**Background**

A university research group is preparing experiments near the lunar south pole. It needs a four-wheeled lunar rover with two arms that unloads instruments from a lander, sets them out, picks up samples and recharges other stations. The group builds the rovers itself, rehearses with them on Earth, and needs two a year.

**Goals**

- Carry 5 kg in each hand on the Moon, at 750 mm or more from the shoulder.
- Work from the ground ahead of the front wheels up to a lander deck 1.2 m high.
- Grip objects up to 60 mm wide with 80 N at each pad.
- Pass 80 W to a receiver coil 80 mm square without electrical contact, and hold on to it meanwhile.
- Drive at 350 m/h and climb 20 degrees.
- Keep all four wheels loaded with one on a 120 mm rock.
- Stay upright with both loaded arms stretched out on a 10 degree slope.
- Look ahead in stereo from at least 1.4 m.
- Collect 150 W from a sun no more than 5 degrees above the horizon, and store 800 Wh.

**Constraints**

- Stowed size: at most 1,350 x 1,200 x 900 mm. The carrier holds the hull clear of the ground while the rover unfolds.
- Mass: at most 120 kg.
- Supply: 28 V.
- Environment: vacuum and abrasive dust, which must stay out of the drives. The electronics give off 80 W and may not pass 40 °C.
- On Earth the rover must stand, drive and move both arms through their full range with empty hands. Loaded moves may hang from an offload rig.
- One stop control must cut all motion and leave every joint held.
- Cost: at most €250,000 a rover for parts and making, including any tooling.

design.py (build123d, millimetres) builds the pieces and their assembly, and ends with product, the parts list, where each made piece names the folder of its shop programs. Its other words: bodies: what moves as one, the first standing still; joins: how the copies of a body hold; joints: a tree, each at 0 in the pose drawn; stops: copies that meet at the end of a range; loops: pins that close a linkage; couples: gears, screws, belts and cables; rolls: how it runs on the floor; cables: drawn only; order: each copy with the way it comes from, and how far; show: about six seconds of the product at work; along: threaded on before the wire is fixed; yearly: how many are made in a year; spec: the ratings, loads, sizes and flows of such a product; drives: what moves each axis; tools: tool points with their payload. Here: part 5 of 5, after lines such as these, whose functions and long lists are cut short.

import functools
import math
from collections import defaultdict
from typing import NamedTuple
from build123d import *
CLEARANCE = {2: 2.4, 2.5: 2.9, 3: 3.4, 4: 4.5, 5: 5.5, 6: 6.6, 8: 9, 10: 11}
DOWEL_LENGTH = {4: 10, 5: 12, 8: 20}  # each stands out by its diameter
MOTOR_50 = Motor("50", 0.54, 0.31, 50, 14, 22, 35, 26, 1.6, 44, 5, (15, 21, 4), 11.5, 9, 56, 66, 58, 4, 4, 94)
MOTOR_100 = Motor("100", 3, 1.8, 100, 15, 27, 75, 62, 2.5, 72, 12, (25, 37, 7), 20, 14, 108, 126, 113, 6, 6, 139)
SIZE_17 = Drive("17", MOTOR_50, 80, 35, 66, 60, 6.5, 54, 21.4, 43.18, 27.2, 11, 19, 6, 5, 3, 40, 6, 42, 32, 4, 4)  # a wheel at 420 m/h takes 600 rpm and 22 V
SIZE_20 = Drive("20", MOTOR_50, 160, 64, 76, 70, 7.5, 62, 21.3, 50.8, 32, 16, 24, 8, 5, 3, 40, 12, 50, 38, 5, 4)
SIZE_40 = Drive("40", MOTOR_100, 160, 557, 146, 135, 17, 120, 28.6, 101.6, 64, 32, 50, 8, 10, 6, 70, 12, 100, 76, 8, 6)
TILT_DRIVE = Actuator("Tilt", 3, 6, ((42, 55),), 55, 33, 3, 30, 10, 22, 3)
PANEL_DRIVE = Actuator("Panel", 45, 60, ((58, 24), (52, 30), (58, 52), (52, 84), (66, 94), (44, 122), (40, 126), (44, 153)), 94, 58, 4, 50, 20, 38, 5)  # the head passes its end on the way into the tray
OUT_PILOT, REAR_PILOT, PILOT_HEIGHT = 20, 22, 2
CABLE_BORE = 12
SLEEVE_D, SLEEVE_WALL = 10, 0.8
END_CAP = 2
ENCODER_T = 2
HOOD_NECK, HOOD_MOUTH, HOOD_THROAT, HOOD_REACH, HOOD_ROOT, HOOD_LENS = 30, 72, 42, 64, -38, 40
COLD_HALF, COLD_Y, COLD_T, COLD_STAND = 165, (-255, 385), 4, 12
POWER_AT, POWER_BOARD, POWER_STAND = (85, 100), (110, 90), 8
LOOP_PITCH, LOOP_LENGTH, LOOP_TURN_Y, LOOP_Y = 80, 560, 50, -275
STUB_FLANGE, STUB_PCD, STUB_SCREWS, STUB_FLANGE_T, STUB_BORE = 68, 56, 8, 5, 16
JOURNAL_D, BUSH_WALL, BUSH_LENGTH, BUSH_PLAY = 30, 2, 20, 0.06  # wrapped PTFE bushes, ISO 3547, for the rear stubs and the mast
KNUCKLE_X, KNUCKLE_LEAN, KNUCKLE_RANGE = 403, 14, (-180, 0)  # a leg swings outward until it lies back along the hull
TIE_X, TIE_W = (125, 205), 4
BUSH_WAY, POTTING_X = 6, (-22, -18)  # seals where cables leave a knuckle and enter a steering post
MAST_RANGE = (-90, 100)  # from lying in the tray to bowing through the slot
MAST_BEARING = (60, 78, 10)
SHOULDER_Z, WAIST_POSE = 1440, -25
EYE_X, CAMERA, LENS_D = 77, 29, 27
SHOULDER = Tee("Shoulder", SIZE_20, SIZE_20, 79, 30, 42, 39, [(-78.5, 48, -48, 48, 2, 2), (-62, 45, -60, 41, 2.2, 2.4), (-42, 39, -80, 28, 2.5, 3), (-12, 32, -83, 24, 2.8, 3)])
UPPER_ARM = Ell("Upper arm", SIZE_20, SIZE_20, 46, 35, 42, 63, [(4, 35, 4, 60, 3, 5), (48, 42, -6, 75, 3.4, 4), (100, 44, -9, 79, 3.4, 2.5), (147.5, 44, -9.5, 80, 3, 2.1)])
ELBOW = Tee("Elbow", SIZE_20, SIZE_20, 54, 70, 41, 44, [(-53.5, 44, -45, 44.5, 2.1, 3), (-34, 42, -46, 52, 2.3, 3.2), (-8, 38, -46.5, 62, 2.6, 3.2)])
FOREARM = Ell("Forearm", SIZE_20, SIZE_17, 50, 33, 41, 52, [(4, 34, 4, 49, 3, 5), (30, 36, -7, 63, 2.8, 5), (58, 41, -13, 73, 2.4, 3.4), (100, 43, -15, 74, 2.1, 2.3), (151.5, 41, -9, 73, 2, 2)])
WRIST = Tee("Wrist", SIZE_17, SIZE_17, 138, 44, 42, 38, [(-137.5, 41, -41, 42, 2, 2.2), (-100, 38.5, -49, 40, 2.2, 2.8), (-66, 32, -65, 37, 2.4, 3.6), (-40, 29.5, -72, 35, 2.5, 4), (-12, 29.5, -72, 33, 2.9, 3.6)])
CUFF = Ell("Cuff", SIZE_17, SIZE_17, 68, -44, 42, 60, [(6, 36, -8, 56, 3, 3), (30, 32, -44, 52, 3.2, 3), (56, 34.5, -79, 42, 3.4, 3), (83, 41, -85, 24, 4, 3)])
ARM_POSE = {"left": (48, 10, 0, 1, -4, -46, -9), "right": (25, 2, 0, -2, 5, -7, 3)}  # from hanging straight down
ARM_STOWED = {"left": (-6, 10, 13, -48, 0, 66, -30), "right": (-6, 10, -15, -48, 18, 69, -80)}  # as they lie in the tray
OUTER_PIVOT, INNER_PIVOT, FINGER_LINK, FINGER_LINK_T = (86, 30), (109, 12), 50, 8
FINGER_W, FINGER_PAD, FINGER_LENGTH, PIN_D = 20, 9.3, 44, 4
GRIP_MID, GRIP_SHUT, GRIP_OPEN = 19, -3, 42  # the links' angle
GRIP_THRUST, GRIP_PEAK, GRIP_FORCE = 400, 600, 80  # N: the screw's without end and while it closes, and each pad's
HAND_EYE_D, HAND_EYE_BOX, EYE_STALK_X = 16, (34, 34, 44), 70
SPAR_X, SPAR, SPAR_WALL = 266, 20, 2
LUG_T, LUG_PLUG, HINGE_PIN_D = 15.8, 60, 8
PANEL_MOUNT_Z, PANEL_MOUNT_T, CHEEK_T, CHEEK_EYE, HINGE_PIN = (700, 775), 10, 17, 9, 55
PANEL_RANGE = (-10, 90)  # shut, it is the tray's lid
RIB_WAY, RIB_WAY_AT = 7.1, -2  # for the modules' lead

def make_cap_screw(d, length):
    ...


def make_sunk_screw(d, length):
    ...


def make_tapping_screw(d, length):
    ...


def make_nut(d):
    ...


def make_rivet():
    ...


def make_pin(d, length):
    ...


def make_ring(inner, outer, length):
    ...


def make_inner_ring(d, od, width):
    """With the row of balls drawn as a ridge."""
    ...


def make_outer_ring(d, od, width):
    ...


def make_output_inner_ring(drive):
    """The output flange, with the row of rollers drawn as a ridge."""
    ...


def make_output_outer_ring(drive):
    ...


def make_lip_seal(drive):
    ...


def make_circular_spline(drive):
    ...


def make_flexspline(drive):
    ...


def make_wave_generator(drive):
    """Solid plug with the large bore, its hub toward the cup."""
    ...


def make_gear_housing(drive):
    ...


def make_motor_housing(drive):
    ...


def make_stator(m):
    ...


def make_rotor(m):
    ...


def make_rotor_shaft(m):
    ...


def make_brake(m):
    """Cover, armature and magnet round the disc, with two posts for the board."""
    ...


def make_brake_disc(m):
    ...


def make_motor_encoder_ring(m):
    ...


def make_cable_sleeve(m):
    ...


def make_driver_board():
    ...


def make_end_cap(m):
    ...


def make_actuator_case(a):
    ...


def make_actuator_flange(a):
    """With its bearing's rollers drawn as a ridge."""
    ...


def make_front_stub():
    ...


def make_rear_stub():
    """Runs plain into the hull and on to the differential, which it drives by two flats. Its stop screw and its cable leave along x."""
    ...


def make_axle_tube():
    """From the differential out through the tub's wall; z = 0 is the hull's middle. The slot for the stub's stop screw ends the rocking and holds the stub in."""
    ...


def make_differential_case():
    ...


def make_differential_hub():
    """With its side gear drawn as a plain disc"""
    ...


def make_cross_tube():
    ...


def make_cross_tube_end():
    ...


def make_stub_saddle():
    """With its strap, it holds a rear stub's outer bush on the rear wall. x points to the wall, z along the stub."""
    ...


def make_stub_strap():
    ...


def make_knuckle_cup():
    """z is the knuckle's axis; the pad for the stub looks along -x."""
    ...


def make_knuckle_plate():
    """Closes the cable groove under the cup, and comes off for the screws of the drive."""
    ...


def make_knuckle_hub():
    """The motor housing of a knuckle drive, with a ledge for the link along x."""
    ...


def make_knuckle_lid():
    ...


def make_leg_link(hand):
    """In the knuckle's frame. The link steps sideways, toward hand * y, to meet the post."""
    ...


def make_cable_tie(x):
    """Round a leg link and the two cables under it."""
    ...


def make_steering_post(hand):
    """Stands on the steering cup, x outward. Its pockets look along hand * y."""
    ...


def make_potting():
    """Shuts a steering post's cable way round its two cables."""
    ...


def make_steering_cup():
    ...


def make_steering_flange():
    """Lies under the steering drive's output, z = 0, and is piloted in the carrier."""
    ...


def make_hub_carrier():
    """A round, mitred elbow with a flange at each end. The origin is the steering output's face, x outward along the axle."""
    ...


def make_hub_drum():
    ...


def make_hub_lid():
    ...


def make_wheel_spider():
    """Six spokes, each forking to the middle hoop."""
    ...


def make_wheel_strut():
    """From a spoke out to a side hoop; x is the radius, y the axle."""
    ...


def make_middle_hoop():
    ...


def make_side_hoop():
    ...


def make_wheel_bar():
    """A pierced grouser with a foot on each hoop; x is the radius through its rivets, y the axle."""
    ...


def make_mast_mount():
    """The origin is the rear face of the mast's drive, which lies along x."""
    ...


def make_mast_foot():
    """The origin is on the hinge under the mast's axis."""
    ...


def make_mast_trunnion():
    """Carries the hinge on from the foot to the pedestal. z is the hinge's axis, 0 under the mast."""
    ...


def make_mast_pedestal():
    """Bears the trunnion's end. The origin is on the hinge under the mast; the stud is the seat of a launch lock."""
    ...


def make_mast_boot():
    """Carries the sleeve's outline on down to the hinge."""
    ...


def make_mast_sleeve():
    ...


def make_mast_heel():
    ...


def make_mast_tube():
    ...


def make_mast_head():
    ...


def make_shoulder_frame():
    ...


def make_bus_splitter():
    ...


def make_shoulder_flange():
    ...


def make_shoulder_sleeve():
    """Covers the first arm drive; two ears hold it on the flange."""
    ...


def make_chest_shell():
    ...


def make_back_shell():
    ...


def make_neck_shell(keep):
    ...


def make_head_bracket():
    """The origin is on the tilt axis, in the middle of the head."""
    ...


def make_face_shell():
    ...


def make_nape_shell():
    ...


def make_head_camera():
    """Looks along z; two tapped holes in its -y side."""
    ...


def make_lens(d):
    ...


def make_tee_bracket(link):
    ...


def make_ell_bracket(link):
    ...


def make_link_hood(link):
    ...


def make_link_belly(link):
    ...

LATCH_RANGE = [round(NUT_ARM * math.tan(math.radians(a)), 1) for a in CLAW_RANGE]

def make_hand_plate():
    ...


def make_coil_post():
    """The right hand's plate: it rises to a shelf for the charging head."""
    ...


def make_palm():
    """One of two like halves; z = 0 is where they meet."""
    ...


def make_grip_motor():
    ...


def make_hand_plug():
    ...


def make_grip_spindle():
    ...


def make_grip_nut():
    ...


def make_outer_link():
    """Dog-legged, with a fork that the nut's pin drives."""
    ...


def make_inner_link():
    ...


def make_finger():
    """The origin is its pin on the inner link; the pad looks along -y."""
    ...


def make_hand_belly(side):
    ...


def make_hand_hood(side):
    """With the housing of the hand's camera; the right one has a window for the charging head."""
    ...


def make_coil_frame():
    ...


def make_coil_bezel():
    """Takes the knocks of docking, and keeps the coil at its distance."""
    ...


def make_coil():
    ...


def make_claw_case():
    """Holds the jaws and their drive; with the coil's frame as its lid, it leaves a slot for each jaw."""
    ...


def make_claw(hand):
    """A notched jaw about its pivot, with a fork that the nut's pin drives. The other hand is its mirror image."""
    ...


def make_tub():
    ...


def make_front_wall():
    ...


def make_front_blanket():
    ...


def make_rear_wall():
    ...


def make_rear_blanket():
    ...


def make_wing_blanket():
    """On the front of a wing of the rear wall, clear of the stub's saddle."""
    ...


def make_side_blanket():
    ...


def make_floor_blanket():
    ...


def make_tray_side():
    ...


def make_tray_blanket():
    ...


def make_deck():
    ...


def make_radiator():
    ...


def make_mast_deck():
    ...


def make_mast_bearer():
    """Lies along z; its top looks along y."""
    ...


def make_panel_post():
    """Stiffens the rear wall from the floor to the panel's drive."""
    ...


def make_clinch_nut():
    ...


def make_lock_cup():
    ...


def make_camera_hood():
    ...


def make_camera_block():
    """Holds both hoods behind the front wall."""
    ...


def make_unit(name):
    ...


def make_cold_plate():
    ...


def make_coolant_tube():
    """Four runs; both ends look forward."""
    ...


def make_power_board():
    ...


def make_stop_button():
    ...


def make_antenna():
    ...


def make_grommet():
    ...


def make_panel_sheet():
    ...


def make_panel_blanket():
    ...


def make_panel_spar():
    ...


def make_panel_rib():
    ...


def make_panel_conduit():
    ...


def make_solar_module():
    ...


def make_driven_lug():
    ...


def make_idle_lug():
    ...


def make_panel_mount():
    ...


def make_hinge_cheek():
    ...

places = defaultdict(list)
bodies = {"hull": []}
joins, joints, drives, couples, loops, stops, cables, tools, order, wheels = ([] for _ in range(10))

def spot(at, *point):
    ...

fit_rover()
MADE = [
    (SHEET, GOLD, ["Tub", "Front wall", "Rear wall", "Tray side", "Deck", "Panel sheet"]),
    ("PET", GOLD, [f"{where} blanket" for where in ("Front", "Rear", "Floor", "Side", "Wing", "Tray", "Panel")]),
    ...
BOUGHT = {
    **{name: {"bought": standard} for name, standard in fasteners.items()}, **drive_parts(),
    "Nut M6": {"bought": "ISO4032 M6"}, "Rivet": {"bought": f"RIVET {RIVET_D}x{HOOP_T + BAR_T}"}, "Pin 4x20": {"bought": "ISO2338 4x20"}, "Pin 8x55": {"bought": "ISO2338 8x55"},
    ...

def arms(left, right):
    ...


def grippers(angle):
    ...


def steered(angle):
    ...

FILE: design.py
def legs(joint, angle):
    return {f"{end} {side} {joint}": angle * (sx * sy if joint == "steering" else 1) for end, sy in (("front", 1), ("rear", -1)) for side, sx in (("left", 1), ("right", -1))}


FOLDED = {"waist": -WAIST_POSE, **arms(*([stowed - drawn for stowed, drawn in zip(ARM_STOWED[side], ARM_POSE[side])] for side in ("left", "right")))}
MOVES_AFTER = {"mast": {"waist": -WAIST_POSE}, "panel": {**FOLDED, "mast": MAST_RANGE[0]}}
for listed in joints:
    if listed["name"] in MOVES_AFTER:
        listed["after"] = MOVES_AFTER[listed["name"]]

show = [
    {"move": {"roll": 450, "waist": -WAIST_POSE, "panel": -8, **arms((14, 0, 0, 0, 0, 18, -8), (35, 5, 0, 0, 0, 0, 0))}, "seconds": 1},
    {"move": {"mast": 72, "head": 20, "latch": LATCH_RANGE[1] - 0.5, **steered(15), **grippers(GRIP_OPEN - 2), **arms((32, -1, 0, -9, 4, 33, 9), (55, 7, 0, -6, -5, -6, -3))}, "seconds": 1.2},
    {"move": {"latch": 0, **grippers(8)}, "seconds": 0.5},
    {"move": {"mast": 15, "head": 30, "panel": 0, **steered(0), **arms((24, 19, 30, -49, 40, 8, 82), (45, 25, -30, -45, -40, -30, -90))}, "seconds": 1.2},
    {"move": {"mast": -45, "head": 0, **FOLDED, "left 1": -20, "right 1": 0}, "seconds": 1},
    {"move": {"mast": MAST_RANGE[0], **FOLDED, **legs("knuckle", -90), **legs("steering", 45)}, "seconds": 0.8},
    {"move": {"panel": PANEL_RANGE[1], **legs("knuckle", KNUCKLE_RANGE[0]), **legs("steering", 90)}, "seconds": 1.2}]


def copies(piece, shape):
    return [at * shape for at in places[piece]]


if __name__ == "__main__":
    assembly = Compound(children=[
        *copies("Tub", make_tub()),  # Tub
        *copies("Front wall", make_front_wall()),  # Front wall
        *copies("Rear wall", make_rear_wall()),  # Rear wall
        *copies("Tray side", make_tray_side()),  # Tray side
        *copies("Mast bearer", make_mast_bearer()),  # Mast bearer
        *copies("Panel post", make_panel_post()),  # Panel post
        *copies("Axle tube", make_axle_tube()),  # Axle tube
        *copies("Journal bush", make_ring(JOURNAL_D + BUSH_PLAY, JOURNAL_D + 2 * BUSH_WALL, BUSH_LENGTH)),  # Journal bush
        *copies("Front blanket", make_front_blanket()),  # Front blanket
        *copies("Rear blanket", make_rear_blanket()),  # Rear blanket
        *copies("Cable bush 7x5", make_ring(5, RIB_WAY, SPAR)),  # Cable bush 7x5
        *copies("Floor blanket", make_floor_blanket()),  # Floor blanket
        *copies("Tray blanket", make_tray_blanket()),  # Tray blanket
        *copies("Side blanket", make_side_blanket()),  # Side blanket
        *copies("Wing blanket", make_wing_blanket()),  # Wing blanket
        *copies("Cross tube", make_cross_tube()),  # Cross tube
        *copies("Cable bush 16x12", make_ring(12, STUB_BORE, 5)),  # Cable bush 16x12
        *copies("Cross tube end", make_cross_tube_end()),  # Cross tube end
        *copies("Differential hub left", make_differential_hub()),  # Differential hub left
        *copies("Differential hub right", make_differential_hub()),  # Differential hub right
        *copies("Differential case", make_differential_case()),  # Differential case
        *copies("Screw M5x12", make_cap_screw(5, 12)),  # Screw M5x12
        *copies("Camera block", make_camera_block()),  # Camera block
        *copies("Camera hood", make_camera_hood()),  # Camera hood
        *copies("Front camera", make_pin(HOOD_NECK - 4.1, HOOD_LENS - HOOD_ROOT)),  # Front camera
        *copies("Lens 27", make_lens(LENS_D)),  # Lens 27
        *copies("Lock cup", make_lock_cup()),  # Lock cup
        *copies("Nut M6", make_nut(6)),  # Nut M6
        *copies("Screw M6x12", make_cap_screw(6, 12)),  # Screw M6x12
        *copies("Cold plate", make_cold_plate()),  # Cold plate
        *copies("Coolant tube", make_coolant_tube()),  # Coolant tube
        *copies("Battery", make_unit("Battery")),  # Battery
        *copies("Screw M4x8", make_cap_screw(4, 8)),  # Screw M4x8
        *copies("Computer", make_unit("Computer")),  # Computer
        *copies("Solar converter", make_unit("Solar converter")),  # Solar converter
        *copies("Charging inverter", make_unit("Charging inverter")),  # Charging inverter
        *copies("Inertial unit", make_unit("Inertial unit")),  # Inertial unit
        *copies("Radio", make_unit("Radio")),  # Radio
        *copies("Pump", make_unit("Pump")),  # Pump
        *copies("Bus splitter", make_bus_splitter()),  # Bus splitter
        *copies("Board spacer", make_ring(3.2, 6, POWER_STAND)),  # Board spacer
        *copies("Power board", make_power_board()),  # Power board
        *copies("Screw M3x14", make_cap_screw(3, 14)),  # Screw M3x14
        *copies("Isolator", make_ring(CLEARANCE[4], 12, COLD_STAND)),  # Isolator
        *copies("Screw M4x18", make_cap_screw(4, 18)),  # Screw M4x18
        *copies("Rotor shaft 50", make_rotor_shaft(MOTOR_50)),  # Rotor shaft 50
        *copies("Rotor 50", make_rotor(MOTOR_50)),  # Rotor 50
        *copies("Output flange 17", make_output_inner_ring(SIZE_17)),  # Output flange 17
        *copies("Output race 17", make_output_outer_ring(SIZE_17)),  # Output race 17
        *copies("Pin 4x10", make_pin(4, DOWEL_LENGTH[4])),  # Pin 4x10
        *copies("Lip seal 17", make_lip_seal(SIZE_17)),  # Lip seal 17
        *copies("Flexspline 17", make_flexspline(SIZE_17)),  # Flexspline 17
        *copies("Screw M5x10", make_cap_screw(5, 10)),  # Screw M5x10
        *copies("Cable sleeve 50", make_cable_sleeve(MOTOR_50)),  # Cable sleeve 50
        *copies("Gear housing 17", make_gear_housing(SIZE_17)),  # Gear housing 17
        *copies("Circular spline 17", make_circular_spline(SIZE_17)),  # Circular spline 17
        *copies("Knuckle hub", make_knuckle_hub()),  # Knuckle hub
        *copies("Shaft bearing 50 outer ring", make_outer_ring(*MOTOR_50.ball)),  # Shaft bearing 50 outer ring
        *copies("Shaft bearing 50 inner ring", make_inner_ring(*MOTOR_50.ball)),  # Shaft bearing 50 inner ring
        *copies("Stator 50", make_stator(MOTOR_50)),  # Stator 50
        *copies("Wave generator 17", make_wave_generator(SIZE_17)),  # Wave generator 17
        *copies("Brake 50", make_brake(MOTOR_50)),  # Brake 50
        *copies("Brake disc 50", make_brake_disc(MOTOR_50)),  # Brake disc 50
        *copies("Motor encoder ring 50", make_motor_encoder_ring(MOTOR_50)),  # Motor encoder ring 50
        *copies("Driver board", make_driver_board()),  # Driver board
        *copies("Screw M2.5x6", make_cap_screw(2.5, 6)),  # Screw M2.5x6
        *copies("Screw M3x40", make_cap_screw(3, 40)),  # Screw M3x40
        *copies("Output encoder ring", make_ring(SLEEVE_D, SLEEVE_D + 5, ENCODER_T)),  # Output encoder ring
        *copies("Knuckle lid", make_knuckle_lid()),  # Knuckle lid
        *copies("Blanking plug", make_pin(CABLE_BORE, END_CAP)),  # Blanking plug
        *copies("Cable bush 6x4", make_ring(4, BUSH_WAY, 2.2)),  # Cable bush 6x4
        *copies("Motor housing 17", make_motor_housing(SIZE_17)),  # Motor housing 17
        *copies("End cap 50", make_end_cap(MOTOR_50)),  # End cap 50
        *copies("Wheel spider", make_wheel_spider()),  # Wheel spider
        *copies("Middle hoop", make_middle_hoop()),  # Middle hoop
        *copies("Wheel strut", make_wheel_strut()),  # Wheel strut
        *copies("Side hoop", make_side_hoop()),  # Side hoop
        *copies("Wheel bar", make_wheel_bar()),  # Wheel bar
        *copies("Rivet", make_rivet()),  # Rivet
        *copies("Hub drum", make_hub_drum()),  # Hub drum
        *copies("Screw M4x10", make_cap_screw(4, 10)),  # Screw M4x10
        *copies("Hub carrier", make_hub_carrier()),  # Hub carrier
        *copies("Screw M4x16", make_cap_screw(4, 16)),  # Screw M4x16
        *copies("Steering cup", make_steering_cup()),  # Steering cup
        *copies("Steering post B", make_steering_post(-1)),  # Steering post B
        *copies("Sunk screw M4x12", make_sunk_screw(4, 12)),  # Sunk screw M4x12
        *copies("Screw M4x14", make_cap_screw(4, 14)),  # Screw M4x14
        *copies("Steering flange", make_steering_flange()),  # Steering flange
        *copies("Leg link B", make_leg_link(-1)),  # Leg link B
        *copies("Screw M5x20", make_cap_screw(5, 20)),  # Screw M5x20
        *copies("Knuckle cup", make_knuckle_cup()),  # Knuckle cup
        *copies("Screw M4x12", make_cap_screw(4, 12)),  # Screw M4x12
        *copies("Knuckle plate", make_knuckle_plate()),  # Knuckle plate
        *copies("Sunk screw M3x6", make_sunk_screw(3, 6)),  # Sunk screw M3x6
        *copies("Front stub", make_front_stub()),  # Front stub
        *copies("Screw M4x25", make_cap_screw(4, 25)),  # Screw M4x25
        *copies("Hub lid", make_hub_lid()),  # Hub lid
        *copies("Sunk screw M4x10", make_sunk_screw(4, 10)),  # Sunk screw M4x10
        *copies("Cable tie long", make_cable_tie(TIE_X[0])),  # Cable tie long
        *copies("Cable tie short", make_cable_tie(TIE_X[1])),  # Cable tie short
        *copies("Potting", make_potting()),  # Potting
        *copies("Steering post A", make_steering_post(1)),  # Steering post A
        *copies("Leg link A", make_leg_link(1)),  # Leg link A
        *copies("Rear stub", make_rear_stub()),  # Rear stub
        *copies("Stub saddle", make_stub_saddle()),  # Stub saddle
        *copies("Screw M6x16", make_cap_screw(6, 16)),  # Screw M6x16
        *copies("Stub strap", make_stub_strap()),  # Stub strap
        *copies("Screw M6x8", make_cap_screw(6, 8)),  # Screw M6x8
        *copies("Deck", make_deck()),  # Deck
        *copies("Clinch nut", make_clinch_nut()),  # Clinch nut
        *copies("Grommet", make_grommet()),  # Grommet
        *copies("Mast deck", make_mast_deck()),  # Mast deck
        *copies("Screw M6x20", make_cap_screw(6, 20)),  # Screw M6x20
        *copies("Antenna", make_antenna()),  # Antenna
        *copies("Radiator", make_radiator()),  # Radiator
        *copies("Screw M3x5", make_cap_screw(3, 5)),  # Screw M3x5
        *copies("Stop button", make_stop_button()),  # Stop button
        *copies("Stop button nut", make_ring(22, 29, 6)),  # Stop button nut
        *copies("Mast mount", make_mast_mount()),  # Mast mount
        *copies("Rotor shaft 100", make_rotor_shaft(MOTOR_100)),  # Rotor shaft 100
        *copies("Rotor 100", make_rotor(MOTOR_100)),  # Rotor 100
        *copies("Output flange 40", make_output_inner_ring(SIZE_40)),  # Output flange 40
        *copies("Output race 40", make_output_outer_ring(SIZE_40)),  # Output race 40
        *copies("Pin 8x20", make_pin(8, DOWEL_LENGTH[8])),  # Pin 8x20
        *copies("Lip seal 40", make_lip_seal(SIZE_40)),  # Lip seal 40
        *copies("Flexspline 40", make_flexspline(SIZE_40)),  # Flexspline 40
        *copies("Screw M10x20", make_cap_screw(10, 20)),  # Screw M10x20
        *copies("Cable sleeve 100", make_cable_sleeve(MOTOR_100)),  # Cable sleeve 100
        *copies("Gear housing 40", make_gear_housing(SIZE_40)),  # Gear housing 40
        *copies("Circular spline 40", make_circular_spline(SIZE_40)),  # Circular spline 40
        *copies("Motor housing 40", make_motor_housing(SIZE_40)),  # Motor housing 40
        *copies("Shaft bearing 100 outer ring", make_outer_ring(*MOTOR_100.ball)),  # Shaft bearing 100 outer ring
        *copies("Shaft bearing 100 inner ring", make_inner_ring(*MOTOR_100.ball)),  # Shaft bearing 100 inner ring
        *copies("Stator 100", make_stator(MOTOR_100)),  # Stator 100
        *copies("Wave generator 40", make_wave_generator(SIZE_40)),  # Wave generator 40
        *copies("Brake 100", make_brake(MOTOR_100)),  # Brake 100
        *copies("Brake disc 100", make_brake_disc(MOTOR_100)),  # Brake disc 100
        *copies("Motor encoder ring 100", make_motor_encoder_ring(MOTOR_100)),  # Motor encoder ring 100
        *copies("Screw M6x70", make_cap_screw(6, 70)),  # Screw M6x70
        *copies("End cap 100", make_end_cap(MOTOR_100)),  # End cap 100
        *copies("Cable bush 18x6", make_ring(6, REAR_PILOT - 4, 2.5)),  # Cable bush 18x6
        *copies("Screw M6x25", make_cap_screw(6, 25)),  # Screw M6x25
        *copies("Output flange 20", make_output_inner_ring(SIZE_20)),  # Output flange 20
        *copies("Output race 20", make_output_outer_ring(SIZE_20)),  # Output race 20
        *copies("Pin 5x12", make_pin(5, DOWEL_LENGTH[5])),  # Pin 5x12
        *copies("Lip seal 20", make_lip_seal(SIZE_20)),  # Lip seal 20
        *copies("Flexspline 20", make_flexspline(SIZE_20)),  # Flexspline 20
        *copies("Gear housing 20", make_gear_housing(SIZE_20)),  # Gear housing 20
        *copies("Circular spline 20", make_circular_spline(SIZE_20)),  # Circular spline 20
        *copies("Motor housing 20", make_motor_housing(SIZE_20)),  # Motor housing 20
        *copies("Wave generator 20", make_wave_generator(SIZE_20)),  # Wave generator 20
        *copies("Mast foot", make_mast_foot()),  # Mast foot
        *copies("Cable bush 12x6", make_ring(6, CABLE_BORE, 4)),  # Cable bush 12x6
        *copies("Mast sleeve", make_mast_sleeve()),  # Mast sleeve
        *copies("Screw M4x28", make_cap_screw(4, 28)),  # Screw M4x28
        *copies("Mast trunnion", make_mast_trunnion()),  # Mast trunnion
        *copies("Screw M8x35", make_cap_screw(8, 35)),  # Screw M8x35
        *copies("Mast boot", make_mast_boot()),  # Mast boot
        *copies("Screw M3x8", make_cap_screw(3, 8)),  # Screw M3x8
        *copies("Mast pedestal", make_mast_pedestal()),  # Mast pedestal
        *copies("Mast heel", make_mast_heel()),  # Mast heel
        *copies("Screw M5x16", make_cap_screw(5, 16)),  # Screw M5x16
        *copies("Mast bearing outer ring", make_outer_ring(*MAST_BEARING)),  # Mast bearing outer ring
        *copies("Mast bearing inner ring", make_inner_ring(*MAST_BEARING)),  # Mast bearing inner ring

        *copies("Mast tube", make_mast_tube()),  # Mast tube
        *copies("Mast head", make_mast_head()),  # Mast head
        *copies("Shoulder frame", make_shoulder_frame()),  # Shoulder frame
        *copies("Tilt drive case", make_actuator_case(TILT_DRIVE)),  # Tilt drive case
        *copies("Tilt drive flange", make_actuator_flange(TILT_DRIVE)),  # Tilt drive flange
        *copies("Cable bush 18x4.5", make_ring(4.5, REAR_PILOT - 4, 2.5)),  # Cable bush 18x4.5
        *copies("Shoulder flange", make_shoulder_flange()),  # Shoulder flange
        *copies("Shoulder sleeve", make_shoulder_sleeve()),  # Shoulder sleeve
        *copies("Screw M3x10", make_cap_screw(3, 10)),  # Screw M3x10
        *copies("Shoulder bracket", make_tee_bracket(SHOULDER)),  # Shoulder bracket
        *copies("Screw M5x18", make_cap_screw(5, 18)),  # Screw M5x18
        *copies("Cable bush 12x4.5", make_ring(4.5, CABLE_BORE, 3)),  # Cable bush 12x4.5
        *copies("Shoulder belly", make_link_belly(SHOULDER)),  # Shoulder belly
        *copies("Shoulder hood", make_link_hood(SHOULDER)),  # Shoulder hood
        *copies("Upper arm bracket", make_ell_bracket(UPPER_ARM)),  # Upper arm bracket
        *copies("Upper arm belly", make_link_belly(UPPER_ARM)),  # Upper arm belly
        *copies("Upper arm hood", make_link_hood(UPPER_ARM)),  # Upper arm hood
        *copies("Elbow bracket", make_tee_bracket(ELBOW)),  # Elbow bracket
        *copies("Elbow belly", make_link_belly(ELBOW)),  # Elbow belly
        *copies("Elbow hood", make_link_hood(ELBOW)),  # Elbow hood
        *copies("Forearm bracket", make_ell_bracket(FOREARM)),  # Forearm bracket
        *copies("Forearm belly", make_link_belly(FOREARM)),  # Forearm belly
        *copies("Forearm hood", make_link_hood(FOREARM)),  # Forearm hood
        *copies("Wrist bracket", make_tee_bracket(WRIST)),  # Wrist bracket
        *copies("Wrist belly", make_link_belly(WRIST)),  # Wrist belly
        *copies("Wrist hood", make_link_hood(WRIST)),  # Wrist hood
        *copies("Cuff bracket", make_ell_bracket(CUFF)),  # Cuff bracket
        *copies("Cuff belly", make_link_belly(CUFF)),  # Cuff belly
        *copies("Cuff hood", make_link_hood(CUFF)),  # Cuff hood
        *copies("Hand plate", make_hand_plate()),  # Hand plate
        *copies("Palm", make_palm()),  # Palm
        *copies("Grip motor", make_grip_motor()),  # Grip motor
        *copies("Grip spindle", make_grip_spindle()),  # Grip spindle
        *copies("Grip nut", make_grip_nut()),  # Grip nut
        *copies("Pin 4x20", make_pin(PIN_D, FINGER_W)),  # Pin 4x20
        *copies("Hand plug", make_hand_plug()),  # Hand plug
        *copies("Outer link", make_outer_link()),  # Outer link
        *copies("Inner link", make_inner_link()),  # Inner link
        *copies("Finger", make_finger()),  # Finger
        *copies("Hand belly left", make_hand_belly("left")),  # Hand belly left
        *copies("Hand hood left", make_hand_hood("left")),  # Hand hood left
        *copies("Hand camera", make_pin(HAND_EYE_D, 40)),  # Hand camera
        *copies("Lens 14", make_lens(HAND_EYE_D - 2)),  # Lens 14
        *copies("Coil post", make_coil_post()),  # Coil post
        *copies("Hand belly right", make_hand_belly("right")),  # Hand belly right
        *copies("Hand hood right", make_hand_hood("right")),  # Hand hood right
        *copies("Claw case", make_claw_case()),  # Claw case
        *copies("Sunk screw M4x14", make_sunk_screw(4, 14)),  # Sunk screw M4x14
        *copies("Claw A", make_claw(1)),  # Claw A
        *copies("Claw B", make_claw(-1)),  # Claw B
        *copies("Coil frame", make_coil_frame()),  # Coil frame
        *copies("Charging coil", make_coil()),  # Charging coil
        *copies("Coil bezel", make_coil_bezel()),  # Coil bezel
        *copies("Screw M2.5x10", make_cap_screw(2.5, 10)),  # Screw M2.5x10
        *copies("Head bracket", make_head_bracket()),  # Head bracket
        *copies("Head camera", make_head_camera()),  # Head camera
        *copies("Screw M3x12", make_cap_screw(3, 12)),  # Screw M3x12
        *copies("Back shell", make_back_shell()),  # Back shell
        *copies("Chest shell", make_chest_shell()),  # Chest shell
        *copies("Tapping screw 2.9x13", make_tapping_screw(2.9, 13)),  # Tapping screw 2.9x13
        *copies("Neck shell rear", make_neck_shell(Keep.BOTTOM)),  # Neck shell rear
        *copies("Neck shell front", make_neck_shell(Keep.TOP)),  # Neck shell front
        *copies("Nape shell", make_nape_shell()),  # Nape shell
        *copies("Face shell", make_face_shell()),  # Face shell
        *copies("Panel mount", make_panel_mount()),  # Panel mount
        *copies("Panel drive case", make_actuator_case(PANEL_DRIVE)),  # Panel drive case
        *copies("Panel drive flange", make_actuator_flange(PANEL_DRIVE)),  # Panel drive flange
        *copies("Hinge cheek", make_hinge_cheek()),  # Hinge cheek
        *copies("Driven lug", make_driven_lug()),  # Driven lug
        *copies("Idle lug", make_idle_lug()),  # Idle lug
        *copies("Hinge bush", make_ring(HINGE_PIN_D + 0.04, HINGE_PIN_D + 2, 15)),  # Hinge bush
        *copies("Pin 8x55", make_pin(HINGE_PIN_D, HINGE_PIN)),  # Pin 8x55
        *copies("Panel spar", make_panel_spar()),  # Panel spar
        *copies("Panel rib", make_panel_rib()),  # Panel rib
        *copies("Panel conduit", make_panel_conduit()),  # Panel conduit
        *copies("Panel sheet", make_panel_sheet()),  # Panel sheet
        *copies("Panel blanket", make_panel_blanket()),  # Panel blanket
        *copies("Solar module", make_solar_module()),  # Solar module
    ])

product = {
    "name": "Dual-arm lunar rover",
    "yearly": 2,
    "pieces": {**{name: {"folder": name.lower().replace(" ", "_"), "material": material, "finish": finish} for material, finish, names in MADE for name in names}, **BOUGHT},
    "bodies": bodies, "joins": joins, "joints": joints, "couples": couples, "loops": loops, "stops": stops, "drives": drives, "tools": tools,
    "rolls": {"along": [0, -1, 0], "wheels": wheels},
    # Rails. Battery 25.9 V, 30 A fused, charged over the logic bus by the four solar modules (2 x 2, 6 A) through the solar converter.
    # Logic bus 28 V, 10 A fuse, always on: charging inverter, pump and computer, and through the computer the radio, the inertial unit and the front cameras.
    # Motor bus 28 V, 15 A fuse, behind the power board's relay, whose coil runs through both contacts of the stop button; without it every brake closes.
    # It feeds six trunks (power, CAN): one to each leg (knuckle, steering, wheel; 5 A), one to the panel hinge (3 A), and one to the splitter on the cold plate (12 A).
    # There the computer's Ethernet and the inverter's screened pair (4 A) join it. It runs through the mast hinge and the waist to the splitter in the chest, which feeds
    # the head's tilt actuator and cameras (3 A) and each arm (8 A) as far as the hand's plug, for gripper, camera and the right hand's jaws (0.5 A a motor); the screened pair goes down the right arm to the coil.
    # Each drive's board taps its trunk, and has the motor's three phases (2.5 A peak), the brake (0.3 A), a thermistor and both encoders.
    # The bought actuators of head and panel and the three spindle motors have their drivers inside, and take only the trunk.
    # A trunk is a loose bundle of PTFE wires in an aramid braid, which twists in the drives' sleeves; each bundle, a motor's three phases too, is drawn as one cable
    "cables": cables, "order": order,
    "show": show,
    "spec": {"grams": 100000,
             "volts": 28,
             "work": [{"drive": f"{side} grip", "by": "motor", "out": f"{side} first outer link", "travel": GRIP_OPEN - GRIP_SHUT, "newtons": 2 * GRIP_FORCE * FINGER_LINK, "rated": GRIP_PEAK} for side in ARM_POSE],
             "flows": [{"of": "coolant", "bar": 4, "in": spot(at, 1.5 * LOOP_PITCH, 2, 0), "out": spot(at, -1.5 * LOOP_PITCH, 2, 0), "bore": 3} for at in places["Coolant tube"]]},
}
